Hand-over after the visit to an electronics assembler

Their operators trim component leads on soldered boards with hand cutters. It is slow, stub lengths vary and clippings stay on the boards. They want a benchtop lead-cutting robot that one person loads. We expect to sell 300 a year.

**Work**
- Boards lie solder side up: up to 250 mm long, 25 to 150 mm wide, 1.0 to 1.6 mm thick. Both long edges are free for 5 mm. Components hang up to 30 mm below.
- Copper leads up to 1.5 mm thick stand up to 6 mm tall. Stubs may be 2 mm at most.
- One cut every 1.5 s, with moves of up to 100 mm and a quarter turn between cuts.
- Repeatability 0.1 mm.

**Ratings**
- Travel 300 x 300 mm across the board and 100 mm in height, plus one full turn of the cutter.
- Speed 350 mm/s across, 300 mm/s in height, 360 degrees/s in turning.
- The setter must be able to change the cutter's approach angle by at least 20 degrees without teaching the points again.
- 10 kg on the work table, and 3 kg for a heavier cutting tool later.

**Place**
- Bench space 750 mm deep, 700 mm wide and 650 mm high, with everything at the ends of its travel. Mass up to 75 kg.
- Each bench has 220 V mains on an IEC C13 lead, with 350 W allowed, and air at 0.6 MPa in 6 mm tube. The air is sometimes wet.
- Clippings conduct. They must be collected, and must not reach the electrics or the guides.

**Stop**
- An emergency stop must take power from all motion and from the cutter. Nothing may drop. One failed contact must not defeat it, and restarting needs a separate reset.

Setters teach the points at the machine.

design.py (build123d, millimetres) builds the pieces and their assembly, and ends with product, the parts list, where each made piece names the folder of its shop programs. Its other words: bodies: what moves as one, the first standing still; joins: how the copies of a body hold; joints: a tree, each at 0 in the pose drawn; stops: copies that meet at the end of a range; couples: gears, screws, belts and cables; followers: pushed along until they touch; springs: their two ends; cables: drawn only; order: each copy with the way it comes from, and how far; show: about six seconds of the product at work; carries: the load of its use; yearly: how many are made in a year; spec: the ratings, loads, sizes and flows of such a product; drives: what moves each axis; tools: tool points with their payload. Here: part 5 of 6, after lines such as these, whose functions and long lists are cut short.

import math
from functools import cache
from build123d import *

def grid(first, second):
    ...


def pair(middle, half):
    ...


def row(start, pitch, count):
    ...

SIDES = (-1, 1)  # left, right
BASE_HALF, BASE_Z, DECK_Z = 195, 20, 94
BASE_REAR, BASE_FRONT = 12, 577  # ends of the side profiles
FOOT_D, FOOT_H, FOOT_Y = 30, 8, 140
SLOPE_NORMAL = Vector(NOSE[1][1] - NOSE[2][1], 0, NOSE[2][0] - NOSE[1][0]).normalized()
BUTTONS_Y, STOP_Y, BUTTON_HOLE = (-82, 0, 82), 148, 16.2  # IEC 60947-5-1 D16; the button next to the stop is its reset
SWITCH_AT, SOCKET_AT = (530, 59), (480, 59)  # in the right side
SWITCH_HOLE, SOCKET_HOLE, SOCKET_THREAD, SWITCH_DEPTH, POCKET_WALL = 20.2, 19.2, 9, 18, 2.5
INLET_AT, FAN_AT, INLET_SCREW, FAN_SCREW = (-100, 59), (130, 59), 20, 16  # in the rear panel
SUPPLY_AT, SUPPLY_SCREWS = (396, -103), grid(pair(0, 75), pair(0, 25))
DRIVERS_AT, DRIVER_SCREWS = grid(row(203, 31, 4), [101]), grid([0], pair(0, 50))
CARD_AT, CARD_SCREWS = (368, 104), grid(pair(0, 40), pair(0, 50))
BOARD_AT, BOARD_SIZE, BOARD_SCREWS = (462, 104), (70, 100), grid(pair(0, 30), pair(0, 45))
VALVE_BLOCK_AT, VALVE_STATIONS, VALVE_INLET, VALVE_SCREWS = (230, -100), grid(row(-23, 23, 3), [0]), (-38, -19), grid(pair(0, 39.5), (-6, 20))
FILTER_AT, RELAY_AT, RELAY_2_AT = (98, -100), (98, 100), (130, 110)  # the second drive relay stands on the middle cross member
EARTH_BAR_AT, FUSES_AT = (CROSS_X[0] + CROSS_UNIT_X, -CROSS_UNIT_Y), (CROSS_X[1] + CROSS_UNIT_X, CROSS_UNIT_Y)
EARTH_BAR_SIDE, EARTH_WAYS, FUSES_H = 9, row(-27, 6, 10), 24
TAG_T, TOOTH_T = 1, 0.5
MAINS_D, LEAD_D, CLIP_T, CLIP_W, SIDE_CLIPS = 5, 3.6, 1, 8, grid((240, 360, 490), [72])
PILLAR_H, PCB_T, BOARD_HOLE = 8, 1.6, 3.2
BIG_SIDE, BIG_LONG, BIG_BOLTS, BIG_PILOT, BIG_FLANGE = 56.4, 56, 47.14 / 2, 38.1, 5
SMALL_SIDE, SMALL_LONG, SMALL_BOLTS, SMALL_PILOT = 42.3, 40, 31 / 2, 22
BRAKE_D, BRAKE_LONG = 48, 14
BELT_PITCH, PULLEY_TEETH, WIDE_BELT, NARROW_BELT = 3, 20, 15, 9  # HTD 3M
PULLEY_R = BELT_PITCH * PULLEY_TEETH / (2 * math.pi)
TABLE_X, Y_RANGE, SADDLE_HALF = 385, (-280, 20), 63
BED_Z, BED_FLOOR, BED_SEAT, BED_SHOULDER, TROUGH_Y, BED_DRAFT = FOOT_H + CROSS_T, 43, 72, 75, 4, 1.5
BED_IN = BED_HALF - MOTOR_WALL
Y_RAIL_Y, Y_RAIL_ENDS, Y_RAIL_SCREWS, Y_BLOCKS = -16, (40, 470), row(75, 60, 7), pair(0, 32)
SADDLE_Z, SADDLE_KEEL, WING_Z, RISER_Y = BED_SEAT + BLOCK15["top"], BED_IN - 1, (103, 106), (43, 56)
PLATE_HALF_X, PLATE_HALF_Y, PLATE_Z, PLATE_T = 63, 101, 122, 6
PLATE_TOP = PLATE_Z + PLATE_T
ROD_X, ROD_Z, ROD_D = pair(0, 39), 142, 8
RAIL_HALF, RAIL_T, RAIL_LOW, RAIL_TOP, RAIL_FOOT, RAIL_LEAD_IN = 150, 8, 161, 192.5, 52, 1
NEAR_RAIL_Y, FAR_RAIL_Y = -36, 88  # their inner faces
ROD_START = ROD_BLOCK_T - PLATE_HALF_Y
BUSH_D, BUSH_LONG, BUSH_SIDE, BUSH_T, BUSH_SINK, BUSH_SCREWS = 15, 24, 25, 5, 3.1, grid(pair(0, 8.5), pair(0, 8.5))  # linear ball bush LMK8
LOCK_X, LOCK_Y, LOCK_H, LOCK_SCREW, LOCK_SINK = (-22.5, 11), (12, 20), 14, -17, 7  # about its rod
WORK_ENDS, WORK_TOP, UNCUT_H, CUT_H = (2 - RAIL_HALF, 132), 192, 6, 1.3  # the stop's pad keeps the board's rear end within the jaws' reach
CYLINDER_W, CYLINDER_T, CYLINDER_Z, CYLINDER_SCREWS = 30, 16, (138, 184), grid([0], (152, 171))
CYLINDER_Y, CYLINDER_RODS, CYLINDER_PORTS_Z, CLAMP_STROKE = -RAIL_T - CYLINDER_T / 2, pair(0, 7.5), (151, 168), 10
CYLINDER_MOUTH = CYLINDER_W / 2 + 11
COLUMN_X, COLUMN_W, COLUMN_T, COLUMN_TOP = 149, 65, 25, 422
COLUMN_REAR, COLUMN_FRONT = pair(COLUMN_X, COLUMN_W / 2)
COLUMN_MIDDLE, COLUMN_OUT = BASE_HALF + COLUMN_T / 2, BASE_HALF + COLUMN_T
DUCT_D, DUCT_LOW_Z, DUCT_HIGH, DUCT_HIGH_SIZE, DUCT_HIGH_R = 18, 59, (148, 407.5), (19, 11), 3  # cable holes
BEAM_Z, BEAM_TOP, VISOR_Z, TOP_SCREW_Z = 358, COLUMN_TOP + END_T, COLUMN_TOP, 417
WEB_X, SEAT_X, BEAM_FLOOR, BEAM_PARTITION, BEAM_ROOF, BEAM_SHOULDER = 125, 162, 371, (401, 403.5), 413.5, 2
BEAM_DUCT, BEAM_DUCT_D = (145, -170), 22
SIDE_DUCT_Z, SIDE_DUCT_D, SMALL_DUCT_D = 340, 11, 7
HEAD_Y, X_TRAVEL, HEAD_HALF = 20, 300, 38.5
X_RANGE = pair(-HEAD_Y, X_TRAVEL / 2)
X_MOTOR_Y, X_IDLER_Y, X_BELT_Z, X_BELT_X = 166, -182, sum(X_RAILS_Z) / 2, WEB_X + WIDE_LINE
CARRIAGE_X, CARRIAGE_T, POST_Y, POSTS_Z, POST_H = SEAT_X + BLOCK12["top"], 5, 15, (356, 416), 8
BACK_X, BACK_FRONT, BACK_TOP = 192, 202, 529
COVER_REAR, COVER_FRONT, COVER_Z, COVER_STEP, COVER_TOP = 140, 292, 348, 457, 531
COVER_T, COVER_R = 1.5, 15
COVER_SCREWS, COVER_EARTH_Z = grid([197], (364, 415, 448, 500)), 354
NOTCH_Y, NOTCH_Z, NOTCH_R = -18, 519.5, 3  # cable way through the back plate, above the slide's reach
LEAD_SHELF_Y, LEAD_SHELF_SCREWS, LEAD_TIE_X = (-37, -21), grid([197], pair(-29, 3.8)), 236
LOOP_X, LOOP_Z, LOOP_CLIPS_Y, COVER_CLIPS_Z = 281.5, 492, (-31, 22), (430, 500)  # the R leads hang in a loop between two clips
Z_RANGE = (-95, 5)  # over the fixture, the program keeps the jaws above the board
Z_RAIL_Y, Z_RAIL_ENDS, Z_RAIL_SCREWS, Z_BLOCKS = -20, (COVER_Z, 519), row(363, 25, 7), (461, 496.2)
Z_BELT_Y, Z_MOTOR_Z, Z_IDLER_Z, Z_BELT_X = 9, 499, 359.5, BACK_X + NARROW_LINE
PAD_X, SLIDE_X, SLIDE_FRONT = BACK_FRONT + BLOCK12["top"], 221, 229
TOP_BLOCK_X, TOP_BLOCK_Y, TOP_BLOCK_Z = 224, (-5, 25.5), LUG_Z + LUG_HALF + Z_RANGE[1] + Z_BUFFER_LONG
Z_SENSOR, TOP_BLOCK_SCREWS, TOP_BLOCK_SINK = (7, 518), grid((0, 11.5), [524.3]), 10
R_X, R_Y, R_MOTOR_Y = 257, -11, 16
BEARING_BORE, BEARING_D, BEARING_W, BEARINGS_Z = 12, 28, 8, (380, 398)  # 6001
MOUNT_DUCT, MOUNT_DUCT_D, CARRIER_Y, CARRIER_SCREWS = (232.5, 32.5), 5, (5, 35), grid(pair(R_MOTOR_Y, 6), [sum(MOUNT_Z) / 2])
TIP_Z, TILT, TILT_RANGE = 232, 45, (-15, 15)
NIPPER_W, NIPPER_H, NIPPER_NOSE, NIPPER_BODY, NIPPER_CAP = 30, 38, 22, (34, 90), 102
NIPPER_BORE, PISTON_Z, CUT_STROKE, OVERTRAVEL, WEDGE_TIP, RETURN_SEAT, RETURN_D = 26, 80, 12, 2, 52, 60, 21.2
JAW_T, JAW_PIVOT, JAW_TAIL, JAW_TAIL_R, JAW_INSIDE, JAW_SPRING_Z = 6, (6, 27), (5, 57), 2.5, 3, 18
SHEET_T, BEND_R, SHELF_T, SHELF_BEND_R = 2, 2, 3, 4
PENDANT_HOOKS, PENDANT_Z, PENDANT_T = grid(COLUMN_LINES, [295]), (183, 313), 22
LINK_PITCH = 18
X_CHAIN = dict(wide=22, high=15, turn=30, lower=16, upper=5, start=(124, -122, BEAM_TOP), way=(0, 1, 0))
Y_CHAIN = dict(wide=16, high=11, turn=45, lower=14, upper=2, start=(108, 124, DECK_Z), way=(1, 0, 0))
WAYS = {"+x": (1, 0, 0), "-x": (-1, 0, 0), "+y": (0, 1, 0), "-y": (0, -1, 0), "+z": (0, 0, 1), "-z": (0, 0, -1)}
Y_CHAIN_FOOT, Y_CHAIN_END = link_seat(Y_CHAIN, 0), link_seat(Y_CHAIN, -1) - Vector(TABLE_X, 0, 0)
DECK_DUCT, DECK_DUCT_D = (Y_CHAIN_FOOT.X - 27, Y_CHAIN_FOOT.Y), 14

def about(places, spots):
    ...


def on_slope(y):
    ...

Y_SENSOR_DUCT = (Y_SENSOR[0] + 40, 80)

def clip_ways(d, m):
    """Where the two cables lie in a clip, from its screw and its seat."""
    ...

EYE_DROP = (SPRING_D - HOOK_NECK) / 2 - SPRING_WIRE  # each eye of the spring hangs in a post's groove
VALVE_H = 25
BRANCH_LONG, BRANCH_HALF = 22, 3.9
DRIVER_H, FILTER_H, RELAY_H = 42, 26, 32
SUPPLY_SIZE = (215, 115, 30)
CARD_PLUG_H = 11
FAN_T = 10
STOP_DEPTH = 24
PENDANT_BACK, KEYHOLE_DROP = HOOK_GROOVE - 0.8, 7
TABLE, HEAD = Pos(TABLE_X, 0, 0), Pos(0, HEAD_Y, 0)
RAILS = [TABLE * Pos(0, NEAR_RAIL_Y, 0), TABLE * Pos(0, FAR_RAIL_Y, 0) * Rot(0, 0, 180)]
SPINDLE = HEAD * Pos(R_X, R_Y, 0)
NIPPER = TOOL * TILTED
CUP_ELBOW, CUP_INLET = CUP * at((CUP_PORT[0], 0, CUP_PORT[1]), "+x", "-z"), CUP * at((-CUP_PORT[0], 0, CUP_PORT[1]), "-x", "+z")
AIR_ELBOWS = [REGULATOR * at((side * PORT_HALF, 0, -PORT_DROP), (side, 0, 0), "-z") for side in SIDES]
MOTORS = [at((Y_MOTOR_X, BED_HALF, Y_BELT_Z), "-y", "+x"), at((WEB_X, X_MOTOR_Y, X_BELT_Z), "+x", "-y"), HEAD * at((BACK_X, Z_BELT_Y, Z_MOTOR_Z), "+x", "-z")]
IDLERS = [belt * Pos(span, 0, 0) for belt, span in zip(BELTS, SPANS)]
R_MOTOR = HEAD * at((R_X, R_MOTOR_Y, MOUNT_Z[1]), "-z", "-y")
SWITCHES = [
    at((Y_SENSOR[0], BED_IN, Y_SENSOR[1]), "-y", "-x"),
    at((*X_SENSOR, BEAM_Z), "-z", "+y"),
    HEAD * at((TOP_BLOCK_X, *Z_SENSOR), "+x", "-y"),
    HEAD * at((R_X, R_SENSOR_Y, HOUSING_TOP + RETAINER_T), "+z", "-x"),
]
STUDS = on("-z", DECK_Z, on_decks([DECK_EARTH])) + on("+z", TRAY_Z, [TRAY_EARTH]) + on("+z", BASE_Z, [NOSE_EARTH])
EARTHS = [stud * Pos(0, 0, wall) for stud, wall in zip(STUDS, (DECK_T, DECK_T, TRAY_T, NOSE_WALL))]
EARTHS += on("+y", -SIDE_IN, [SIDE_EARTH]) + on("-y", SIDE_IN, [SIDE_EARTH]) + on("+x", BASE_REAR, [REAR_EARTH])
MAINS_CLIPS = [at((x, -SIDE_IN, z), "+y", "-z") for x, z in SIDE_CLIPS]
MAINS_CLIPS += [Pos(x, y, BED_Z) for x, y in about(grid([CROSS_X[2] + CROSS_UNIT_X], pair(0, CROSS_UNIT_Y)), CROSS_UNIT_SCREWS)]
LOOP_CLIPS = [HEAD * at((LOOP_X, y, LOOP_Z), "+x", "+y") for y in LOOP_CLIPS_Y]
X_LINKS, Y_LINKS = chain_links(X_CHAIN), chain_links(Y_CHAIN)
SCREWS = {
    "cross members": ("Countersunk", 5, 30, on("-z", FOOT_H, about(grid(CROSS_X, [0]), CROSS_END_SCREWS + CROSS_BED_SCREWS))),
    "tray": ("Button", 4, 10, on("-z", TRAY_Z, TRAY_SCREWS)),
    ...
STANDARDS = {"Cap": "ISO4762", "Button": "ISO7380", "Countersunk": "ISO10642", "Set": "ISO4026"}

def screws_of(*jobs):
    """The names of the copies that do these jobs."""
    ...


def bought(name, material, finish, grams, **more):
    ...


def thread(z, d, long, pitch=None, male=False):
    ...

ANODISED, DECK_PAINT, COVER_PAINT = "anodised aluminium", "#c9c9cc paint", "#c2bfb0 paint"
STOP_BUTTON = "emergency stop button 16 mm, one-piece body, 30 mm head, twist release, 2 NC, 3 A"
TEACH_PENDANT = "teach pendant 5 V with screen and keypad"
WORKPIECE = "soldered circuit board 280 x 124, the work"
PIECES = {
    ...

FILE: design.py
    "Push button": bought("vandal-proof momentary switch M16, two poles, 3 A", "stainless steel 303", "stainless steel", 16, threads=thread(0, 16, 26, 1, male=True)),
    "Button nut": bought("panel nut M16x1", "brass", "nickel", 2, threads=thread(3, 16, 3, 1)),
    "Stop switch": bought(STOP_BUTTON, "zinc", "chrome", 25, threads=thread(0, 16, 11, 1, male=True)),
    "Stop mushroom": bought(STOP_BUTTON, "PA6", "#c0282e plastic", 6),
    "Stop nut": bought("panel ring nut M16x1", "PA6", "black plastic", 0.5, threads=thread(4, 16, 4, 1)),
    "Pendant": bought(TEACH_PENDANT, "ABS", "#a5522d plastic", 190),
    "Pendant face": bought(TEACH_PENDANT, "ABS", "black plastic", 60),
    "Earth tag": bought("ring terminal M4, 1.5 mm2", "copper", "tin", 0.4),
    "Cover earth tag": bought("ring terminal M3, 1.5 mm2", "copper", "tin", 0.3),
    "Toothed washer M4": bought("serrated lock washer DIN 6798 A 4.3", "spring steel", "zinc steel", 0.14),
    "Toothed washer M3": bought("serrated lock washer DIN 6798 A 3.2", "spring steel", "zinc steel", 0.07),
    "Mains clip": bought("P-clip for two 5 mm cables, M4", "PA6", "black plastic", 0.5),
    "Lead clip": bought("P-clip for two 3.6 mm cables, M3", "PA6", "black plastic", 0.3),
    "Wall clip": bought("self-adhesive wire clip 10 x 10", "PA6", "white plastic", 0.1),
    "Cable tie": bought("cable tie 2.5 x 100", "PA6", "black plastic", 0.2, flexible=True),
    "Board pillar": bought("hexagon standoff M3 x 8, male and female", "brass", "brass", 1.3, threads=thread(PILLAR_H, 3, 6) + thread(0, 3, 5, male=True)),
    "Foot": bought("low machine pad 30 x 8 on an M8 x 20 bolt, 40 kg", "rubber", "black rubber", 18, threads=thread(FOOT_H + 20, 8, 20, male=True)),
    "Deck bushing": bought("snap-in grommet 14 x 12", "TPE", "black plastic", 0.3),
    "Air bushing": bought("snap-in grommet 8.5 x 6.5", "TPE", "black plastic", 0.5),
    "Outlet bushing": bought("snap-in grommet 11 x 9", "TPE", "black plastic", 0.8),
    "Beam bushing": bought("snap-in grommet 22 x 20", "TPE", "black plastic", 1),
    "Duct bushing": bought("push-in slot grommet 19 x 11", "TPE", "black plastic", 0.4),
    "Column bushing": bought("snap-in grommet 18 x 16", "TPE", "black plastic", 1.5),
    "Mount bushing": bought("snap-in grommet 5 x 3", "TPE", "black plastic", 0.2),
    "Tilt washer": bought("thick washer 6.4 x 15 x 2", "steel", "zinc steel", 2.3),
    "Spring washer": bought("conical spring washer DIN 6796, 6.4 x 14, free height 2", "spring steel", "zinc steel", 1.4),
    "Washer M4": bought("thick washer 4.3 x 12 x 1.6", "steel", "zinc steel", 1.2),
    "Idler washer": {"bought": "ISO7089 M5"},
    "Earth stud": {"bought": "STUD M4x10", "finish": DECK_PAINT},
    "Nut M4": {"bought": "ISO4032 M4"},
    "Dowel": {"bought": "ISO2338 3x16"},
    "Nut M3": {"bought": "ISO4032 M3"},
    "Frame dowel": {"bought": "ISO2338 4x12"},
    **{f"{kind} screw M{m}x{long}": {"bought": f"{STANDARDS[kind]} M{m}x{long}", "finish": "blackened steel" if kind in ("Cap", "Set") else "zinc steel"} for kind, m, long, _ in SCREWS.values()},
    "Work board": bought(WORKPIECE, "FR4", "#2c6b45 plastic", 100, prop=True),
    "Work leads": bought(WORKPIECE, "copper", "tin", 6, prop=True),
    "Work components": bought(WORKPIECE, "PBT-GF30", "black plastic", 110, prop=True),
}


def each(name, *numbers):
    return [f"{name}-{k}" for k in numbers]


def first(*names):
    return [f"{name}-1" for name in names]


def every(name, count):
    return each(name, *range(1, count + 1))


def spot(place, x=0, y=0, z=0):
    return list((place * Pos(x, y, z)).position)


def aim(place, x=0, y=0, z=1):
    return list((place * Pos(x, y, z)).position - place.position)


# Each belt axis: its letter, the body that carries its motor, its pulley, its idler, and what grips its belt
BELT_AXES = [
    ("y", "frame", "Wide pulley-1", "Wide idler-1", "Y belt clamp-1"),
    ("x", "frame", "Wide pulley-2", "Wide idler-2", "Belt anchor-1"),
    ("z", "head", "Narrow pulley-1", "Narrow idler-1", "Z belt clamp-1"),
]
CHAINS = {"head": (X_CHAIN, X_LINKS), "table": (Y_CHAIN, Y_LINKS)}
MOTOR_PARTS = [["Axis motor-1", "Axis motor shaft-1"], ["Axis motor-2", "Axis motor shaft-2"], first("Brake motor", "Brake motor shaft")]


def chain_runs(carrier):
    """A drag chain's lower and upper run, link by link."""
    chain, name = CHAINS[carrier][0], f"{carrier.title()} chain"
    links = [f"{name} end-1", *every(f"{name} link", chain["lower"] + chain["upper"] - 2), f"{name} end-2"]
    return links[: chain["lower"]], links[chain["lower"] :]


def rail_fittings(k):
    return [f"{name}-{k + 1}" for name in ("Board ledge", "Board rest", "Washer M4", "Clamp cylinder")] + screws_of(f"ledge {k}", f"board rest {k}", f"cylinder {k}")


def clamp(k):
    return [f"{name}-{k + 1}" for name in ("Clamp piston", "Clamp bar", "Clamp bridge")] + screws_of(f"bridge {k}")


WORK = first("Work board", "Work leads", "Work components")
# A belt runs round with its pulleys and a chain's links pass from run to run; here each stays on one body
BODIES = {
    "frame": first("Y bed"),
    "table": first("Saddle", "Belt hanger", "Y belt clamp", "Home flag", "Fixture plate", "Fixed rail", "Table chain bracket") + chain_runs("table")[1] + ["Nut M3-3"] + every("Air branch", 2)
    + every("Y block", 2) + every("Rod block", 2) + every("Width rod", 2) + rail_fittings(1)
    + screws_of("y flag", "saddle", "hanger", "y clamp", "fixture plate", "rod blocks", "fixed rail", "rods", "table bracket", "table chain end"),
    "sliding rail": first("Sliding rail", "Board stop") + every("Rod bush", 2) + every("Width lock", 2) + every("Lock screw", 2) + rail_fittings(0) + screws_of("bushes", "board stop", "lock blocks"),
    "work": WORK,
    "left clamp": clamp(0),
    "right clamp": clamp(1),
    "head": first("X carriage", "Belt anchor", "Anchor cap", "Back plate", "Z rail", "Top block", "Z belt", "Narrow idler bearings", "Balance spring", "Head cover", "Head cover top", "Head chain bracket")
    + ["Brake motor-1", "Idler washer-1", "Idler nut-3", "Tension fork-3", "Home switch-3", "Home flag-2", "Hook post-2", "Cover earth tag-1", "Nut M3-1", "Nut M3-2"]
    + chain_runs("head")[1] + every("X block", 2) + every("Dowel", 2) + every("Toothed washer M3", 2) + every("Wall clip", 2) + first("Z bumper", "Z buffer", "Lead shelf", "Lead clip", "Cable tie")
    + screws_of("z fork", "z jack", "lead shelf", "loop clip 0")
    + screws_of("x flag", "x carriage", "anchor", "anchor cap", "back plate", "z rail", "z motor", "z idler", "z bumper", "z buffer", "top block", "z switch", "head bracket", "head chain end", "head cover", "cover earth"),
    "slide": first("Z slide", "Z lug", "Z belt clamp", "Hook post", "R housing", "Bearing retainer", "Wave spring", "R motor mount", "Mount bushing", "R motor", "R belt", "Lead carrier")
    + ["Home switch-4", "Home flag-3", "Lead clip-2"] + every("Z block", 2) + every("Bearing outer ring", 2)
    + screws_of("z flag", "slide", "z lug", "z clamp", "r unit", "retainer", "r switch", "r motor", "r belt", "lead carrier", "loop clip 1"),
    "spindle": first("Spindle", "Inner spacer", "Lock nut", "R flag", "Spindle pulley", "Tool block", "Arc plate") + every("Bearing inner ring", 2) + ["Washer M4-3"]
    + screws_of("spindle pulley", "spindle end", "tool block", "arc plate"),
    "nipper": first("Nipper body", "Nipper cap", "Jaw spring", "Return spring", "Nozzle arm", "Nozzle holder", "Nozzle")
    + every("Tilt washer", 2) + every("Spring washer", 2) + every("Tilt screw", 2) + screws_of("nozzle arm", "nozzle"),
    "piston": first("Nipper piston"),
    "jaw 1": first("Front jaw"),
    "jaw 2": first("Rear jaw"),
    "r rotor": first("R motor shaft", "R pulley") + screws_of("r pulley"),
    **{f"{axis} rotor": [MOTOR_PARTS[k][1], wheel] + screws_of(f"{axis} pulley") for k, (axis, _, wheel, _, _) in enumerate(BELT_AXES)},
    **{f"{axis} idler": [idler] for axis, _, _, idler, _ in BELT_AXES},
}


def joint(name, kind, base, moves, point, axis, travel=None, **more):
    return {"name": name, "type": kind, "on": base, "moves": moves, "at": list(point), "axis": list(axis), **({"range": list(travel)} if travel else {}), **more}


WIDTH_RANGE = (ROD_START - (NEAR_RAIL_Y - RAIL_T - BUSH_T), FAR_RAIL_Y - NEAR_RAIL_Y - LOCK_Y[1])  # boards 168 to 20 wide
JOINTS = [
    joint("y", "slide", "frame", "table", (TABLE_X, Y_RAIL_Y, SADDLE_Z), WAYS["+x"], Y_RANGE),
    joint("x", "slide", "frame", "head", (CARRIAGE_X, HEAD_Y, X_BELT_Z), WAYS["+y"], X_RANGE),
    joint("z", "slide", "head", "slide", spot(HEAD, PAD_X, Z_RAIL_Y, sum(Z_BLOCKS) / 2), WAYS["+z"], Z_RANGE),
    joint("r", "hinge", "slide", "spindle", spot(SPINDLE, z=BEARINGS_Z[0]), WAYS["+z"], (-180, 180)),
    # The two shoulder screws follow the arc slot, so the nipper turns about its tip, on the R axis, from 30 to 60 degrees.
    joint("tilt", "hinge", "spindle", "nipper", spot(NIPPER, -NIPPER_W / 2), WAYS["+x"], TILT_RANGE, holds_by=first("Arc plate", "Nipper body")),
    joint("cut", "slide", "nipper", "piston", spot(NIPPER, z=PISTON_Z), aim(NIPPER, z=-1), (0, CUT_STROKE)),
    *[joint(f"jaw {k + 1}", "hinge", "nipper", f"jaw {k + 1}", spot(NIPPER, -side * JAW_PIVOT[0], 0, JAW_PIVOT[1]), aim(NIPPER, 0, -side, 0), (0, 3.9)) for k, side in enumerate(SIDES)],
    joint("width", "slide", "table", "sliding rail", spot(RAILS[0], ROD_X[0], 0, ROD_Z), WAYS["+y"], WIDTH_RANGE, holds_by=first("Lock screw", "Width rod")),
    joint("left clamp", "slide", "sliding rail", "left clamp", spot(RAILS[0], 0, CYLINDER_Y, CYLINDER_Z[1]), WAYS["+z"], (0, CLAMP_STROKE)),
    joint("right clamp", "slide", "table", "right clamp", spot(RAILS[1], 0, CYLINDER_Y, CYLINDER_Z[1]), WAYS["+z"], (0, CLAMP_STROKE)),
    joint("unload", "slide", "table", "work", spot(TABLE, z=WORK_TOP), WAYS["+x"], (0, 2 * RAIL_HALF), loose=True, after={"left clamp": CLAMP_STROKE, "right clamp": CLAMP_STROKE}),
    joint("r rotor", "hinge", "slide", "r rotor", spot(R_MOTOR), WAYS["+z"]),
    *[joint(f"{axis} rotor", "hinge", base, f"{axis} rotor", spot(motor), aim(motor)) for (axis, base, *_), motor in zip(BELT_AXES, MOTORS)],
    *[joint(f"{axis} idler", "hinge", base, f"{axis} idler", spot(idler), aim(idler)) for (axis, base, *_), idler in zip(BELT_AXES, IDLERS)],
]
STOPS = [
    {"joint": name, "at": end, "between": between}
    for name, end, between in [
        ("y", Y_RANGE[0], ["Saddle-1", "Y bumper-1"]), ("y", Y_RANGE[1], ["Saddle-1", "Y bumper-2"]),
        ("x", X_RANGE[0], ["X carriage-1", "Buffer-2"]), ("x", X_RANGE[1], ["X carriage-1", "Buffer-1"]),
        ("z", Z_RANGE[0], ["Z lug-1", "Z bumper-1"]), ("z", Z_RANGE[1], ["Z lug-1", "Z buffer-1"]),
        ("cut", 0, first("Nipper piston", "Nipper cap")), ("cut", CUT_STROKE, first("Front jaw", "Rear jaw")),
        ("tilt", TILT_RANGE[0], ["Tilt screw-2", "Arc plate-1"]), ("tilt", TILT_RANGE[1], first("Tilt screw", "Arc plate")),
        ("width", WIDTH_RANGE[0], first("Rod bush", "Rod block")), ("width", WIDTH_RANGE[1], first("Width lock", "Fixed rail")),
        ("left clamp", 0, first("Clamp bar", "Work board")), ("left clamp", CLAMP_STROKE, first("Clamp piston", "Clamp cylinder")),
        ("right clamp", 0, ["Clamp bar-2", "Work board-1"]), ("right clamp", CLAMP_STROKE, ["Clamp piston-2", "Clamp cylinder-2"]),
    ]
]
DEGREES_PER_MM = 360 / (BELT_PITCH * PULLEY_TEETH)
COUPLES = [
    # A pulley drives its belt, and the belt the clamp that is named here as the second wheel
    *[{"follows": f"{axis} rotor", "drive": axis, "ratio": DEGREES_PER_MM * (1 if axis == "z" else -1), "between": [wheel, grip], "belt": f"{axis.upper()} belt-1"} for axis, _, wheel, _, grip in BELT_AXES],
    *[{"follows": f"{axis} idler", "drive": f"{axis} rotor", "between": [idler, wheel], "belt": f"{axis.upper()} belt-1"} for axis, _, wheel, idler, _ in BELT_AXES],
    {"follows": "r rotor", "drive": "r", "between": first("R pulley", "Spindle pulley"), "belt": "R belt-1"},
]
BELT_PULL = round(1200 / PULLEY_R)  # N, at the motor's holding torque; half of it is rated
DRIVES = [
    *[{"joint": axis, "by": MOTOR_PARTS[k], "rated": BELT_PULL / 2, "peak": BELT_PULL, "speed": speed, "brake": axis == "z"} for k, (axis, speed) in enumerate(zip("yxz", (350, 350, 300)))],
    {"joint": "r", "by": first("R motor", "R motor shaft"), "rated": 0.63, "peak": 1.26, "speed": 360},
    {"joint": "cut", "by": first("Nipper body", "Nipper piston"), "rated": 318, "peak": 370, "speed": 120},  # at 0.6 and 0.7 MPa
    # At 0.6 MPa a clamp shuts with 26 N and opens with 60.
    *[{"joint": name, "by": [f"Clamp cylinder-{k + 1}", f"Clamp piston-{k + 1}"], "rated": 26, "peak": 60, "speed": 100} for k, name in enumerate(("left clamp", "right clamp"))],
]


# Order of assembly


def put(names, way=None, travel=40):
    names = [names] if isinstance(names, str) else names
    return {"put": names, "from": list(WAYS[way] if isinstance(way, str) else way), "travel": travel} if way else {"put": names}


def fasten(*jobs):
    """Screws go in along their own axes, those that point one way in one step."""
    steps = []
    for job in jobs:
        _, _, long, places = SCREWS[job]
        ways = [tuple(round(v, 4) + 0 for v in aim(place)) for place in places]
        steps += [put([name for name, own in zip(screws_of(job), ways) if own == way], way, long + 25) for way in dict.fromkeys(ways)]
    return steps


def aside(name, way, travel, *steps):
    return [{"group": name, "steps": list(steps)}, put(f"@{name}", way, travel)]


def threaded(name):
    """A slack endless belt is slipped over a wheel's rim."""
    return {"put": [name], "in_place": "threaded"}


def belt_drive(k, way, *clamping):
    """On the bench the belt gets its idler and its clamp. It goes in slack, takes the motor's pulley, and is then drawn tight by the jack screw."""
    axis, _, wheel, idler, _ = BELT_AXES[k]
    ahead, behind = aim(MOTORS[k]), aim(MOTORS[k], z=-1)
    return [
        put(f"Tension fork-{k + 1}", behind), *fasten(f"{axis} fork"), put(f"Idler nut-{k + 1}", behind),
        put(f"Idler spacer-{k + 1}" if k < 2 else "Idler washer-1", way, 60),
        *aside(f"{axis} belt", way, 60, put([idler, idler.replace("idler", "idler bearings")]), threaded(f"{axis.upper()} belt-1"), *clamping),
        *aside(f"{axis} motor", behind, 60, put(MOTOR_PARTS[k]), put(wheel, ahead), *fasten(f"{axis} pulley")),
        *fasten(f"{axis} motor", f"{axis} idler", f"{axis} jack"),
    ]


def bond(k):
    """One earth tag between its toothed washers, under a stud's nut or a screw."""
    out, n = aim(EARTHS[k]), k + 1
    stack = [put(name, out, 15) for name in (f"Toothed washer M4-{2 * n - 1}", f"Earth tag-{n}", f"Toothed washer M4-{2 * n}")]
    if k < len(STUDS):
        return [put(f"Earth stud-{n}", aim(EARTHS[k], z=-1)), *stack, put(f"Nut M4-{n}", out, 15)]
    return stack + fasten(f"earth {k}")


def dress_rail(k):
    inward, out, n = aim(RAILS[k], 0, 1, 0), aim(RAILS[k], 0, -1, 0), k + 1
    return [
        put(f"Board ledge-{n}", inward), *fasten(f"ledge {k}"),
        put(f"Board rest-{n}", inward), put(f"Washer M4-{n}", out), *fasten(f"board rest {k}"),
        put([f"Clamp cylinder-{n}", f"Clamp piston-{n}"], out), *fasten(f"cylinder {k}"),
    ]


def fit_deck(k):
    """A deck slides in over the nose, then sideways towards the middle, and drops between its ledges."""
    name = ("Left deck", "Right deck")[k]
    steps = [put(f"{name}-1"), *bond(k)]
    return [{"group": name, "steps": steps}, {"put": [f"@{name}"], "path": [[0, 0, 5], [0, 16 * SIDES[k], 0], [0, 0, 14], [620, 0, 0]]}, *fasten(f"deck {k}")]


def lay_chain(carrier, end_nut):
    """Each link's cheeks are sprung open over the pins of the next."""
    lower, upper = chain_runs(carrier)
    ends = [put(lower[0], "+z"), *fasten(f"{carrier} chain foot"), put(upper[-1], "+z"), *fasten(f"{carrier} chain end"), put(end_nut, "-z", 15)]
    return ends + [{"put": [link], "in_place": "opened"} for link in lower[1:] + upper[-2::-1]]


INTO_SLOPE = tuple(-SLOPE_NORMAL)
ORDER = [
    # Y drive in its bed
    put("Y bed-1"),
    put("Y rail-1", "+z"), *fasten("y rail"), put("Home switch-1", "+z"), *fasten("y switch"),
    put(every("Y block", 2), "+x", 180), put(every("Bumper post", 2), "+z"), put(every("Y bumper", 2), "+z"), *fasten("y bumpers"),
    *belt_drive(0, "+z", put("Y belt clamp-1", "+y"), put("Belt hanger-1", "+z"), *fasten("y clamp"), put("Home flag-1", "+y"), *fasten("y flag")),
    # Base
    put(every("Cross member", 3), "-z", 10),
    *aside("left side", "-y", 40, put("Left side-1"), put(each("Frame dowel", 1, 2), "-y"), *bond(4)),
    *aside("right side", "+y", 40, put("Right side-1"), put(each("Frame dowel", 5, 6), "+y"), *bond(5),
           put("Power switch-1", "+y"), put(first("Pendant socket", "Pendant plug"), "+y"), put("Panel nut-1", "-y")),
    *fasten("cross members"), put("Air bushing-1", "-y"),
    put(first("Earth bar", "Fuse block") + ["Drive relay-2"] + each("Mains clip", 4, 5, 6, 7), "+z"), put(every("Mains clip", 3), "+y"), put(each("Toothed washer M4", 15, 16), "+z"),
    *fasten("earth bar", "fuse block", "second relay", "mains clips"),
    *aside("rear panel", "-x", 40, put("Rear panel-1"), put("Mains inlet-1", "-x"), put("Fan-1", "+x"), *fasten("inlet", "fan"), *bond(6)), *fasten("rear panel"),
    put(every("Corner block", 2), "+x"), *fasten("corner blocks"),
    *aside("front panel", "+x", 60, put("Front panel-1"), *bond(3), put(every("Push button", 3), tuple(SLOPE_NORMAL)), put(every("Button nut", 3), INTO_SLOPE, 30),
           put(first("Stop switch", "Stop mushroom"), tuple(SLOPE_NORMAL), 50), put("Stop nut-1", INTO_SLOPE, 30)),
    put(first("Front cap", "Rear cap"), "-y"), put(["Front cap-2", "Rear cap-2"], "+y"), *fasten("corner caps"),
    # Bridge: dowels locate the left column on the base, the beam on that column, and the right column on both
    *aside("left column", "-y", 40, put("Left column-1"), {"put": ["Duct bushing-1"], "path": [[0, -7, 0], [0, 0, 25]]}), *fasten("left foot"),
    *aside("beam", "+y", 40, put("Beam-1"), put(each("Frame dowel", 3, 4), "-y"), put(each("Frame dowel", 7, 8), "+y"),
           *belt_drive(1, "+x", put("Belt anchor-1", "+x"), put("Anchor cap-1", "+z"), *fasten("anchor cap")),
           put(every("X rail", 2), "+x"), *fasten("x rails"),
           put("Home switch-2", "-z"), *fasten("x switch"),
           put(every("X block", 2), "+y", 210), put("X carriage-1", "+x"), *fasten("x carriage", "anchor"), put("Home flag-2", "-z"), *fasten("x flag"), put(every("Dowel", 2), "+x")),
    put("Buffer-2", "+x"), *fasten("left beam", "left corner"),
    put("Right column-1", "+y"), put("Buffer-1", "+x"), *fasten("right foot", "right beam", "right corner"),
    put("Column bushing-1", "-y", 30), put("Column bushing-2", "+y", 30), put(every("Outlet bushing", 2), "-x"), put("Beam bushing-1", "+z"),
    put(every("Column cap", 2), "+z"), *fasten("column caps"), put("Beam cover-1", "+x"), *fasten("beam cover"),
    # Electrics, decks and saddle
    *aside("tray", "-z", 70, put("Tray-1"), *bond(2),
           put(first("Power supply", "Mains filter", "Drive relay", "Valve block") + every("Stepper driver", 4) + every("Board pillar", 8), "+z"),
           *fasten("supply", "tray units", "valves"), put(first("Motion card", "Interface board"), "+z"), *fasten("boards")),
    *fasten("tray"), put(every("Foot", 4), "-z"),
    *fit_deck(0), *fit_deck(1), put("Deck bushing-1", "+z"),
    put("Saddle-1", "+z"), *fasten("saddle", "hanger"),
    put("Cover strip-1", "+z"), put("Strip end-1", "-x"), put("Strip end-2", "+x"), *fasten("strip ends"),
    # Head
    *aside("back plate", "+x", 60, put("Back plate-1"), *belt_drive(2, "+x", put("Z belt clamp-1", "+x")), put("Head chain bracket-1", "-x"), *fasten("head bracket"),
           put("Z bumper-1", "+x"), *fasten("z bumper"), put("Top block-1", "+x"), *fasten("top block"), put("Z buffer-1", "+x"), *fasten("z buffer")),
    *fasten("back plate"),
    put("Z rail-1", "+x"), *fasten("z rail"), put(every("Z block", 2), "+z", 120),
    *aside("slide", "+x", 60, put("R housing-1"),
           put(first("Bearing outer ring", "Bearing inner ring"), "+z"), put("Inner spacer-1", "+z"), put(["Bearing outer ring-2", "Bearing inner ring-2"], "+z"),
           put("Spindle-1", "-z", 70), put("Wave spring-1", "+z"), put("Lock nut-1", "+z"), put("Bearing retainer-1", "+z"), *fasten("retainer"), put("R flag-1", "+z"),
           put("Home switch-4", "+y"), *fasten("r switch"), put("Spindle pulley-1", "+z"), put("Washer M4-3", "+z"), *fasten("spindle end", "spindle pulley"), threaded("R belt-1"),
           # The motor is drawn back in its slots and held by the outer screws; a key then reaches the inner ones through the housing.
           *aside("r motor", "+z", 60, put("R motor mount-1"), put("Mount bushing-1", "+z"), put(first("R motor", "R motor shaft"), "+z"), *fasten("r motor"), put("R pulley-1", "-z"), *fasten("r pulley")),
           *aside("slide plate", "-x", 40, put("Z slide-1"), put(first("Hook post", "Z lug"), "-x"), put("Home flag-3", "+x"), *fasten("z flag", "z lug")), *fasten("r unit", "r belt"),
           {"put": ["Balance spring-1"], "path": [[0, 0, -EYE_DROP], [-20, 0, 0]]}),
    *fasten("slide", "z clamp"), {**put("Hook post-2", "+y"), "aside": {"Balance spring-1": [0, 0, EYE_DROP]}},  # the spring is stretched and hooked on last
    put("Home switch-3", "+z"), *fasten("z switch"), put("Lead shelf-1", "+z"), put("Lead carrier-1", "+x"), *fasten("lead shelf", "lead carrier"),
    put(every("Lead clip", 2), "+x"), *fasten("loop clip 0", "loop clip 1"), {"put": ["Cable tie-1"], "in_place": "tied"},
    *lay_chain("head", "Nut M3-2"),
    *aside("head cover", "+x", 170, put("Head cover-1"), put("Head cover top-1", "+z"), put(every("Wall clip", 2), "-x"), *fasten("cover earth"),
           *[put(name, "-x") for name in ("Toothed washer M3-1", "Cover earth tag-1", "Toothed washer M3-2", "Nut M3-1")]),
    *fasten("head cover"),
    # Fixture
    *aside("fixture", "+z", 30, put("Fixture plate-1"), put("Fixed rail-1", "+z"), *fasten("fixed rail"), *dress_rail(1), put(every("Width rod", 2), "+z", 15),
           *aside("sliding rail", "-y", 90, put("Sliding rail-1"), put(every("Rod bush", 2), "-y"), put(every("Width lock", 2), "+y"), *fasten("bushes", "lock blocks")),
           put(every("Rod block", 2), "-y"), *fasten("rods", "rod blocks"), put("Lock screw-1", "-x"), put("Lock screw-2", "+x"),
           *dress_rail(0), put("Board stop-1", "-x"), *fasten("board stop")),
    *fasten("fixture plate"), put("Table chain bracket-1", "+y"), *fasten("table bracket"), *lay_chain("table", "Nut M3-3"), put(every("Air branch", 2), "-x"),
    put(every("Clamp bridge", 2), "+z"), put(every("Clamp bar", 2), "+x", 2 * RAIL_HALF), *fasten("bridge 0", "bridge 1"), put(WORK, "+x", 2 * RAIL_HALF),
    # Tool, air and pendant
    put("Tool block-1", "-z", 20), *fasten("tool block"), put("Arc plate-1", "-x"), *fasten("arc plate"),
    *aside("nipper", "+x", 40, put(first("Nipper body", "Nipper cap", "Nipper piston", "Return spring", "Jaw spring", "Front jaw", "Rear jaw")),
           put("Nozzle arm-1", "+x"), put("Nozzle holder-1", "-x"), *fasten("nozzle arm"), put("Nozzle-1", "+z"), *fasten("nozzle")),
    *[put(every(name, 2), "-x") for name in ("Tilt washer", "Spring washer", "Tilt screw")],
    put("Ejector-1", "-x"), *fasten("ejector"), put("Cup shelf-1", "-y"), *fasten("shelf"),
    *aside("cup", "+z", 90, put(first("Cup lid", "Cup bowl", "Cup filter")), put("Air elbow-1", aim(CUP_ELBOW)), put("Hose fitting-1", aim(CUP_INLET))),
    put("Regulator bracket-1", "-y"), *fasten("regulator"),
    *aside("regulator", "-z", 33, put(first("Regulator", "Regulator bowl", "Gauge", "Gauge dial")), *[put(f"Air elbow-{k + 2}", aim(place)) for k, place in enumerate(AIR_ELBOWS)]),
    put("Regulator nut-1", "+z"),
    put(each("Hook post", 3, 4), "+y"), {"put": first("Pendant", "Pendant face"), "path": [[0, 0, KEYHOLE_DROP], [0, 30, 0]]},
]


# Cables and tubes


def laid(d, *corners, body="frame", frame=Pos()):
    """Straight runs between corners, with bends of three diameters."""
    spots = [Vector(*spot(frame, *corner)) for corner in corners]
    runs = [b - a for a, b in zip(spots, spots[1:])]
    through = [(spots[0], runs[0])]
    for k, (corner, before, after) in enumerate(zip(spots[1:], runs, runs[1:])):
        room = min(before.length * (0.49 if k else 0.95), after.length * (0.49 if k < len(runs) - 2 else 0.95))
        tangent = min(3.2 * d * math.tan(math.radians(before.get_angle(after)) / 2), room)
        through += [(corner - before.normalized() * tangent, before), (corner + after.normalized() * tangent, after)]
    return [[body, list(point), list(way.normalized())] for point, way in through + [(spots[-1], runs[-1])]]


def hung(start, *points, end):
    """A free loop through (body, x, y, z) points, between two points that have their directions."""
    spots = [Vector(*start[1]), *(Vector(*point[1:]) for point in points), Vector(*end[1])]
    ways = [((c - b).normalized() + (b - a).normalized()).normalized() for a, b, c in zip(spots, spots[1:], spots[2:])]
    return [start, *([point[0], list(point[1:]), list(way)] for point, way in zip(points, ways)), end]


def in_chain(carrier, y, z):
    chain, links = CHAINS[carrier]
    stations = [("frame", 0, 4), ("frame", chain["lower"] - 1, LINK_PITCH), (carrier, -chain["upper"], 0), (carrier, -1, 4)]
    return [[body, spot(links[k], x, y, z), aim(links[k], 1, 0, 0)] for body, k, x in stations]


def chain_loop(carrier):
    """The links in a drag chain's rolling loop are drawn as its four edges"""
    chain = CHAINS[carrier][0]
    d = chain["high"] / 2 - 1.5
    return [cable(d, "black plastic", in_chain(carrier, y, z)[1:3]) for y, z in grid(pair(0, chain["wide"] / 2 - 2.8 - d / 2), pair(0, d / 2))]


def cable(d, finish, *stretches):
    return {"d": d, "finish": finish, "through": [point for stretch in stretches for point in stretch]}


def wire(d, finish, *corners):
    return cable(d, finish, laid(d, *corners))


def up_column(side, dx, dz):
    """From inside the base up a column to the beam's cable chamber, in the lane dx, dz."""
    x, y = DUCT_HIGH[0] + dx, side * (COLUMN_MIDDLE + 3.8 + dz)
    return [(x, side * 150, DUCT_LOW_Z - dz), (x, y - side * 0.2, DUCT_LOW_Z - dz), (x, y, LOOM_Z - 27), (x, y, LOOM_Z + dz)]


def to_head(d, lane, chain_lane, *corners):
    """From the base through the left column, the beam's cable chamber and the drag chain, to whose end links it is tied."""
    dx, dz = lane
    rise, mouth = (BEAM_DUCT[0] + dx, BEAM_DUCT[1] + 3 - 1.2 * dz), spot(X_LINKS[0], 0, *chain_lane)
    over = [(*rise, LOOM_Z + dz), (*rise, BEAM_TOP + 14 + dz), (mouth[0], mouth[1] - 10, mouth[2]), mouth]
    return laid(d, *corners, *up_column(-1, *lane), *over) + in_chain("head", *chain_lane)


def chain_exit(y, z):
    """Where a lane leaves the head's chain, about the head."""
    return spot(HEAD.inverse() * X_LINKS[-1], LINK_PITCH + 2, y, z)


def past_brake(chain_lane):
    x, y, z = chain_exit(*chain_lane)
    return [(x, y, z), (x, y - 8, z), (x - 9, y - 26, z), (x - 9, -4, z)]


def to_shelf(d, lane, chain_lane, y, *corners):
    """On from the chain: behind the brake, through the back plate's notch and along the lead shelf at y."""
    *behind, (x, _, z) = past_brake(chain_lane)
    top = NOTCH_Z + SHELF_T + d / 2
    return to_head(d, lane, chain_lane, *corners) + laid(d, *behind, (x, y, z), (COVER_REAR, y, z), (BACK_X - 20, y, top), (LEAD_TIE_X + 4, y, top), body="head", frame=HEAD)


def flex_loop(d, y, k):
    """From the shelf down through the fixed clip, round a bend of eight diameters and up into the moving clip. The bend rolls half of Z's stroke; here it stays on the head"""
    ways = clip_ways(LEAD_D, 3)
    (x, left, _), (_, right, _) = spot(LOOP_CLIPS[0], *ways[k]), spot(LOOP_CLIPS[1], *ways[1 - k])
    level, top = LOOP_Z + Z_RANGE[0] / 2 - 6, NOTCH_Z + SHELF_T + d / 2
    down = laid(d, (LEAD_TIE_X + 10, HEAD_Y + y, top), (x, left, top + 2), (x, left, level), body="head")
    return [*down, ["head", [x, (left + right) / 2, level - (right - left) / 2], [0, 1, 0]], ["slide", [x, right, level + 15], [0, 0, 1]]]


def to_clamps(k):
    """One line of the clamp valve: through the deck and the table's chain to the branch in the right cylinder, and on to the left one."""
    y, port, x = SIDES[k] * 2.4, CYLINDER_PORTS_Z[k], VALVES_AT[2][0] + 12 + 6 * k
    valve, mouth = (VALVES_AT[2][0], VALVES_AT[2][1] + 21 * k), spot(Y_LINKS[0], 0, y, 1)
    duct, start = (DECK_DUCT[0], mouth[1]), (Y_CHAIN_END.X - 12, mouth[1], Y_CHAIN_END.Z + 4.5)
    base = laid(4, (*valve, VALVE_TOP), (*valve, 72), (x, -62, 72), (x, -62, CROSS_Z), (x, 50, CROSS_Z), (x, 50, 76 + 5 * k), (150, mouth[1], 78), (*duct, 78), (*duct, mouth[2] + 4), mouth)
    right, left, branch, (low, high) = FAR_RAIL_Y - CYLINDER_Y, NEAR_RAIL_Y + CYLINDER_Y, -CYLINDER_MOUTH - BRANCH_LONG, pair(port, BRANCH_HALF)
    feed = [start, (-80, *start[1:]), (-106, right + 28, low), (-106, right, low), (branch, right, low)]
    front, under = PLATE_HALF_X + 14 + 6 * k, 144 + 5 * k
    # Between the cylinders it lies on the plate, under the rods and inside the fixed rail, out of the chain's way.
    rear, lane, floor = -84 - 30 * k, FAR_RAIL_Y - 16 + 7 * k, PLATE_TOP + 2
    down = [(rear, right, high), (rear, right, floor)] if k else [(rear, right, high)]
    behind = [(branch, right, high), *down, (rear, lane, floor), (front, lane, floor), (front, lane - 14, floor)]
    ahead = [(front, NEAR_RAIL_Y + 20, under), (front, left - 14, under), (48, left - 8, port + 8 - 8 * k), (CYLINDER_MOUTH, left, port)]
    return [
        cable(4, TUBE, base, in_chain("table", y, 1), laid(4, *feed, body="table", frame=TABLE)),
        cable(4, TUBE, laid(4, *behind, body="table", frame=TABLE), laid(4, *ahead, body="sliding rail", frame=TABLE)),
    ]


MAINS, POWER, MOTOR_LEAD, SIGNAL, EARTH, TUBE, AIR = "#5a3a22 plastic", "#b02020 plastic", "black rubber", "#85858c plastic", "#9ab020 plastic", "#e4e2d8 plastic", "black plastic"

CROSS_Z, VALVE_TOP, DRIVER_TOP, PLUG_TOP, TERMINAL_TOP = (BASE_Z + BED_Z) / 2, BASE_Z + VALVE_H + 8, BASE_Z + DRIVER_H, BASE_Z + PILLAR_H + CARD_PLUG_H, BASE_Z + 18
*VALVES_AT, AIR_INLET = about([VALVE_BLOCK_AT], VALVE_STATIONS + [VALVE_INLET])  # cut, suction, clamps
TERMINALS = grid([SUPPLY_AT[0] + 8 - SUPPLY_SIZE[0] / 2], row(SUPPLY_AT[1] - 38, 9.5, 9))  # L, N, earth, three of 0 V, three of 24 V
FUSES_IN, FUSES_OUT = (about([FUSES_AT], grid([x], row(-20, 10, 5))) for x in (-8, 8))
FUSES_TOP, RELAY_TOP, EARTH_Z, WALL_X = BED_Z + FUSES_H, BASE_Z + RELAY_H, BED_Z + EARTH_BAR_SIDE / 2, COVER_FRONT - COVER_T - 1.85
LOOP_ENDS = [spot(HEAD.inverse() * LOOP_CLIPS[1], *way)[:2] for way in clip_ways(LEAD_D, 3)]
LOOM_Z = (BEAM_PARTITION[1] + BEAM_ROOF) / 2
R_PLUG, R_EYE = spot(HEAD.inverse() * R_MOTOR, SMALL_SIDE / 2 + 5, 0, 10 - SMALL_LONG), spot(HEAD.inverse() * SWITCHES[3], 0, -4, 10)
MOTOR_PLUGS, FEED_PLUGS, STEP_PLUGS = (about(DRIVERS_AT, [(5, y)]) for y in (-28, 0, 28))  # drivers of Y, Z, R and X
CARD_REAR, CARD_FRONT = (about([CARD_AT], grid([x], row(-35, 10, 8))) for x in (-39, 39))
CARD_LEFT, CARD_RIGHT = (about([CARD_AT], grid(row(-24, 12, 5), [y])) for y in (-49, 49))
BOARD_PLUGS = grid([-27], (-34, -17, 0, 15, 32)) + grid([27], (-26, -8, 14, 32))  # supply, card, card's feed, relay, fan; valves, brake, stop, reset
BOARD_SOCKETS, BOARD_TOP = about([BOARD_AT], BOARD_PLUGS), BASE_Z + PILLAR_H + PCB_T


def two_cores(lead):
    """The same way as a red and a black core."""
    return [
        cable(lead["d"] * 0.6, finish, [[body, [x + side * lead["d"] / 4, y + side * lead["d"] / 4, z], way] for body, (x, y, z), way in lead["through"]])
        for side, finish in zip(SIDES, (POWER, "black plastic"))
    ]


def hop(d, finish, start, z0, end, z1, high, *between):
    """Up from one terminal, across at this height, and down to another."""
    return wire(d, finish, (*start, z0), (*start, high), *between, (*end, high), (*end, z1))


def from_bar(way, side, reach=10):
    """Out of one way of the earth bar, to its rear or its front."""
    x, y = EARTH_BAR_AT[0] + side * EARTH_BAR_SIDE / 2, EARTH_BAR_AT[1] + EARTH_WAYS[way]
    return [(x, y, EARTH_Z), (x + side * reach, y, EARTH_Z)]


def to_tag(k):
    rim = EARTHS[k].position + (Vector(-5.4, 0, 0) if k < len(STUDS) else Vector(0, 0, 5.4))
    return [tuple(rim + Vector(*aim(EARTHS[k])) * high) for high in (16, TAG_T)]


def round_base(k):
    """One of the two mains leads in its clips: along the left side, and over the front cross member to the switch."""
    (_, y, z), (x, _, low) = (spot(MAINS_CLIPS[n], *clip_ways(MAINS_D, 4)[way]) for n, way in ((0, k), (-1, 1 - k)))
    pole = SWITCH_AT[0] - 3 * SIDES[k]
    return [(215 + 120 * k, y, z), (x, y, z), (x, -148, low), (x, 152 - 4 * k, low), (pole, 152 - 4 * k, SWITCH_AT[1]), (pole, BASE_HALF - SWITCH_DEPTH, SWITCH_AT[1])]


# Rails: mains 110 or 220 V, fuse T6.3A in the inlet: inlet, filter, two-pole switch, supply; sheathed leads in clips, clear of the front panel.
#   Earth, 1.5 mm2: from the inlet to the earth bar; from a way of its own to supply, tray, both sides, both decks, front panel, rear panel and head cover.
#   24 V, 14.6 A from the supply, 2.5 mm2 as far as the fuse block: straight to the 3 A fuse of the interface board (1 A: card, fan, valves, brake, relay coils),
#   and through both contacts of both drive relays, all four in series, to the 5 A fuses of the four drivers (3.5 A each, 10 A in all); 0.75 mm2 behind those.
# Y, Z, R and X motors (2.8, 2.8, 1.7 and 2.8 A): drivers 1 to 4, four cores of 0.5 mm2; step and direction from the motion card.
# Four home switches, two buttons and the pendant: inputs of the motion card.
# Cut, suction and clamp valves, Z brake and fan: outputs of the interface board.
# Stop button: each of its two closed contacts drops a self-holding relay on the interface board; these two in series feed both drive relays, the cut and clamp valves and the brake.
#   They pull in again only by the reset button, and only if the mirror contacts of both drive relays have closed.
#   Without current the valves vent nipper and clamps, and the brake holds Z. The suction valve is fed past these relays, so it stays on through a stop.
CABLES = [
    # Mains and earth
    wire(MAINS_D, MAINS, (24, *INLET_AT), (FILTER_AT[0], FILTER_AT[1] - 14, 66), (FILTER_AT[0], FILTER_AT[1] - 14, BASE_Z + FILTER_H)),
    wire(MAINS_D, MAINS, (FILTER_AT[0], FILTER_AT[1] + 14, BASE_Z + FILTER_H), (FILTER_AT[0], FILTER_AT[1] + 14, 83), (170, -155, 83), *round_base(0)),
    wire(MAINS_D, MAINS, (*TERMINALS[0], TERMINAL_TOP), (*TERMINALS[0], 59), *round_base(1)),
    wire(2.5, EARTH, *from_bar(2, -1), (45, INLET_AT[0] - 8, INLET_AT[1]), (24, INLET_AT[0] - 8, INLET_AT[1])),
    wire(2.5, EARTH, *from_bar(0, -1, 22), *to_tag(6)),
    wire(2.5, EARTH, *from_bar(1, 1), *to_tag(4)),
    wire(2.5, EARTH, *from_bar(3, 1, 16), (80, -140, 34), *to_tag(2)),
    wire(2.5, EARTH, *from_bar(4, 1), (74, -100, 50), (122, -100, 50), (150, -165.5, 38), (520, -165.5, 38), (540, -110, 40), *to_tag(3)),
    wire(2.5, EARTH, *from_bar(5, 1), (74, -96, 50), (126, -96, 50), (160, -159, 48), (275, -159, 48), (*TERMINALS[2], 48), (*TERMINALS[2], TERMINAL_TOP)),
    wire(2.5, EARTH, *from_bar(6, 1), (74, -92, 50), (130, -92, 50), (170, -150, 52), (270, -150, 52), *to_tag(0)),
    wire(2.5, EARTH, *from_bar(8, 1, 28), (92, -56, CROSS_Z), (92, 48, CROSS_Z), (92, 43, 83), (350, 43, 83), *to_tag(1)),
    wire(2.5, EARTH, *from_bar(9, 1, 23), (87, -54, CROSS_Z), (87, 46, CROSS_Z), (87, 54, 34), (81, 64, 34), (81, 145, 34), *to_tag(5)),
    cable(2.5, EARTH, to_shelf(2.5, (1.2, 2), (-2, 3), -23, *from_bar(7, 1), (74, -80, 50), (135, -80, 50), (COLUMN_X, -110, 57)),
          laid(2.5, (246, -23, 523.8), (262, -23, 523.8), (WALL_X, 0, 523.8), (WALL_X, 0, COVER_EARTH_Z + 3.5), body="head", frame=HEAD)),
    # 24 V
    *two_cores(hop(5.5, POWER, TERMINALS[7], TERMINAL_TOP, (RELAY_AT[0], RELAY_AT[1] - 12), RELAY_TOP, 70, (281, -58, 62), (281, -54, CROSS_Z), (281, 53, CROSS_Z), (281, 53, 70))),
    *two_cores(hop(5.5, POWER, (RELAY_AT[0] + 8, RELAY_AT[1] - 12), RELAY_TOP, FUSES_IN[0], FUSES_TOP, 64)),
    *two_cores(hop(5.5, POWER, RELAY_AT, RELAY_TOP, (RELAY_2_AT[0], RELAY_2_AT[1] - 12), BED_Z + RELAY_H, 78)),
    *two_cores(hop(5.5, POWER, RELAY_2_AT, BED_Z + RELAY_H, FUSES_IN[3], FUSES_TOP, 78)),
    hop(3, SIGNAL, (RELAY_AT[0] + 8, RELAY_AT[1] + 12), RELAY_TOP, (RELAY_2_AT[0], RELAY_2_AT[1] + 12), BED_Z + RELAY_H, 70),
    *two_cores(hop(3, POWER, FUSES_OUT[0], FUSES_TOP, BOARD_SOCKETS[0], BOARD_TOP, 66, (190, 62, 66), (400, 62, 66))),
    *[core for k, plug in enumerate(FEED_PLUGS) for core in two_cores(hop(4, POWER, FUSES_OUT[k + 1], FUSES_TOP, plug, DRIVER_TOP, 72 + 4 * k))],
    *two_cores(hop(3, POWER, BOARD_SOCKETS[2], BOARD_TOP, CARD_FRONT[4], PLUG_TOP, 54)),
    hop(4, SIGNAL, BOARD_SOCKETS[3], BOARD_TOP, (RELAY_AT[0], RELAY_AT[1] + 12), RELAY_TOP, 70, (320, 150, 70), (130, 150, 70)),
    *two_cores(wire(2.5, POWER, (*BOARD_SOCKETS[4], BOARD_TOP), (*BOARD_SOCKETS[4], 76), (400, 160, 76), (60, 160, 76), (45, FAN_AT[0], FAN_AT[1]), (BASE_REAR + FAN_T, *FAN_AT))),
    hop(4.5, SIGNAL, BOARD_SOCKETS[5], BOARD_TOP, (VALVES_AT[2][0], VALVES_AT[2][1] + 44), BASE_Z + VALVE_H - 1, 62, (420, 50, 62), (420, 50, CROSS_Z), (420, 0, CROSS_Z), (275, 0, CROSS_Z), (275, -50, CROSS_Z), (275, -50, 62)),
    wire(4, SIGNAL, (*BOARD_SOCKETS[7], BOARD_TOP), (*BOARD_SOCKETS[7], 60), spot(on_slope(STOP_Y), -8, 0, -STOP_DEPTH - 16), spot(on_slope(STOP_Y), z=-STOP_DEPTH)),
    # Signals
    hop(4, SIGNAL, BOARD_SOCKETS[1], BOARD_TOP, CARD_FRONT[2], PLUG_TOP, 54),
    *[hop(3, SIGNAL, CARD_REAR[4 + k], PLUG_TOP, plug, DRIVER_TOP, 85 - 4 * k) for k, plug in enumerate(STEP_PLUGS)],
    *[wire(3, SIGNAL, spot(on_slope(y), z=-26), spot(on_slope(y), z=-34), (580, y + 12, 52 - 3 * k), (580, 110, 52 - 3 * k), (520, 90 + 4 * k, 76), (*end[:2], 76), end)
      for k, (y, end) in enumerate(zip(BUTTONS_Y, [(*CARD_FRONT[5], PLUG_TOP), (*CARD_FRONT[6], PLUG_TOP), (*BOARD_SOCKETS[8], BOARD_TOP)]))],
    wire(4, SIGNAL, (SOCKET_AT[0], BASE_HALF - SWITCH_DEPTH, SOCKET_AT[1]), (SOCKET_AT[0], CARD_RIGHT[4][1], SOCKET_AT[1]), (*CARD_RIGHT[4], SOCKET_AT[1]), (*CARD_RIGHT[4], PLUG_TOP)),
    wire(5, MOTOR_LEAD, (COLUMN_X, COLUMN_OUT + 17, PENDANT_Z[0]), (COLUMN_X, COLUMN_OUT + 17, 4), (SOCKET_AT[0] - 40, 270, 4), (SOCKET_AT[0], 270, SOCKET_AT[1]), (SOCKET_AT[0], BASE_HALF + 22, SOCKET_AT[1])),
    wire(3, SIGNAL, spot(SWITCHES[0], -4, 0, 9), (Y_SENSOR_DUCT[0], BED_IN - 12, Y_SENSOR_DUCT[1]), (Y_SENSOR_DUCT[0], 62, Y_SENSOR_DUCT[1]), (*CARD_LEFT[4], Y_SENSOR_DUCT[1]), (*CARD_LEFT[4], PLUG_TOP)),
    wire(3, SIGNAL, (*CARD_RIGHT[0], PLUG_TOP), (*CARD_RIGHT[0], 62), (300, 166, 62), (COLUMN_X + 4, 166, DUCT_LOW_Z), *up_column(1, 5, 0)[1:2], (COLUMN_X + 4, COLUMN_MIDDLE, SIDE_DUCT_Z + 2.5), (COLUMN_REAR - 14, COLUMN_MIDDLE, SIDE_DUCT_Z + 2.5), spot(SWITCHES[1], 0, -46, 8), spot(SWITCHES[1], 0, -4, 8)),
    # Motors and the head's switches
    wire(4.5, MOTOR_LEAD, (*MOTOR_PLUGS[0], DRIVER_TOP), (*MOTOR_PLUGS[0], 80), spot(MOTORS[0], 70, 0, 14 - BIG_LONG), spot(MOTORS[0], BIG_SIDE / 2 + 5, 0, 14 - BIG_LONG)),
    wire(4.5, MOTOR_LEAD, (*MOTOR_PLUGS[3], DRIVER_TOP), (*MOTOR_PLUGS[3], 80), (170, 88, 80), *up_column(1, 1, 0)[:2], (COLUMN_X, COLUMN_MIDDLE, SIDE_DUCT_Z - 1.5), (83, COLUMN_MIDDLE, SIDE_DUCT_Z - 1.5),
         spot(MOTORS[1], 60, 48, 14 - BIG_LONG), spot(MOTORS[1], 60, 0, 14 - BIG_LONG), spot(MOTORS[1], BIG_SIDE / 2 + 5, 0, 14 - BIG_LONG)),
    cable(4.5, MOTOR_LEAD, to_head(4.5, (4.8, -2), (-5.5, -2), (*MOTOR_PLUGS[1], DRIVER_TOP), (*MOTOR_PLUGS[1], 78), (218.5, 50, 78), (218.5, 50, CROSS_Z), (218.5, 20, CROSS_Z), (191, -30, CROSS_Z), (191, -60, CROSS_Z), (180, -72, 54), (153, -90, 61)),
          laid(4.5, chain_exit(-5.5, -2), (132, 41, 500), (132, 41, 449), (150, Z_BELT_Y, 449), (150, Z_BELT_Y, Z_MOTOR_Z - BIG_SIDE / 2 - 5), body="head", frame=HEAD)),
    cable(2.5, POWER, to_head(2.5, (4.4, 2), (-5, 3), (*BOARD_SOCKETS[6], BOARD_TOP), (*BOARD_SOCKETS[6], 68), (425, 46, 68), (425, 46, CROSS_Z), (425, -8, CROSS_Z), (195, -8, CROSS_Z), (195, -50, CROSS_Z), (190, -58, 48), (152, -90, 57)),
          laid(2.5, chain_exit(-5, 3), (129, Z_BELT_Y + BRAKE_D / 2, Z_MOTOR_Z - 3), body="head", frame=HEAD)),
    cable(LEAD_D, MOTOR_LEAD, to_shelf(LEAD_D, (-4.5, -2), (5.5, -2), -35, (*MOTOR_PLUGS[2], DRIVER_TOP), (*MOTOR_PLUGS[2], 78), (249.5, 50, 78), (249.5, 50, CROSS_Z), (249.5, 20, CROSS_Z), (189, -26, CROSS_Z), (189, -54, CROSS_Z), (176, -68, 52), (143, -90, 61)),
          flex_loop(LEAD_D, -35, 0),
          laid(LEAD_D, (*LOOP_ENDS[1], LOOP_Z), (*LOOP_ENDS[1], 509), (R_X, -24, 509), (R_X, -24, R_PLUG[2]), R_PLUG, body="slide", frame=HEAD)),
    cable(3, SIGNAL, to_shelf(3, (-2, 1.5), (2, 3), -27, (*CARD_LEFT[0], PLUG_TOP), (*CARD_LEFT[0], 54), (315, 47, 54), (315, 47, CROSS_Z), (315, 20, CROSS_Z), (189, -30, CROSS_Z), (188, -52, CROSS_Z), (184, -58, 42), (146, -90, 56)),
          laid(3, (243, -27, 524), (254, -27, 524), (254, -10, 524), (254, *Z_SENSOR), (TOP_BLOCK_X + 13, *Z_SENSOR), body="head", frame=HEAD)),
    cable(3, SIGNAL, to_shelf(3, (-5.2, 1.5), (6, 3), -31, (*CARD_LEFT[1], PLUG_TOP), (*CARD_LEFT[1], 58), (320, 47, 58), (320, 47, CROSS_Z), (320, 16, CROSS_Z), (189, -24, CROSS_Z), (188, -52, CROSS_Z), (184, -62, 42), (143, -90, 56)),
          flex_loop(3, -31, 1),
          laid(3, (*LOOP_ENDS[0], LOOP_Z), (*LOOP_ENDS[0], 506), (*MOUNT_DUCT, 506), (*MOUNT_DUCT, R_EYE[2]), (R_X, MOUNT_DUCT[1], R_EYE[2]), R_EYE, body="slide", frame=HEAD)),
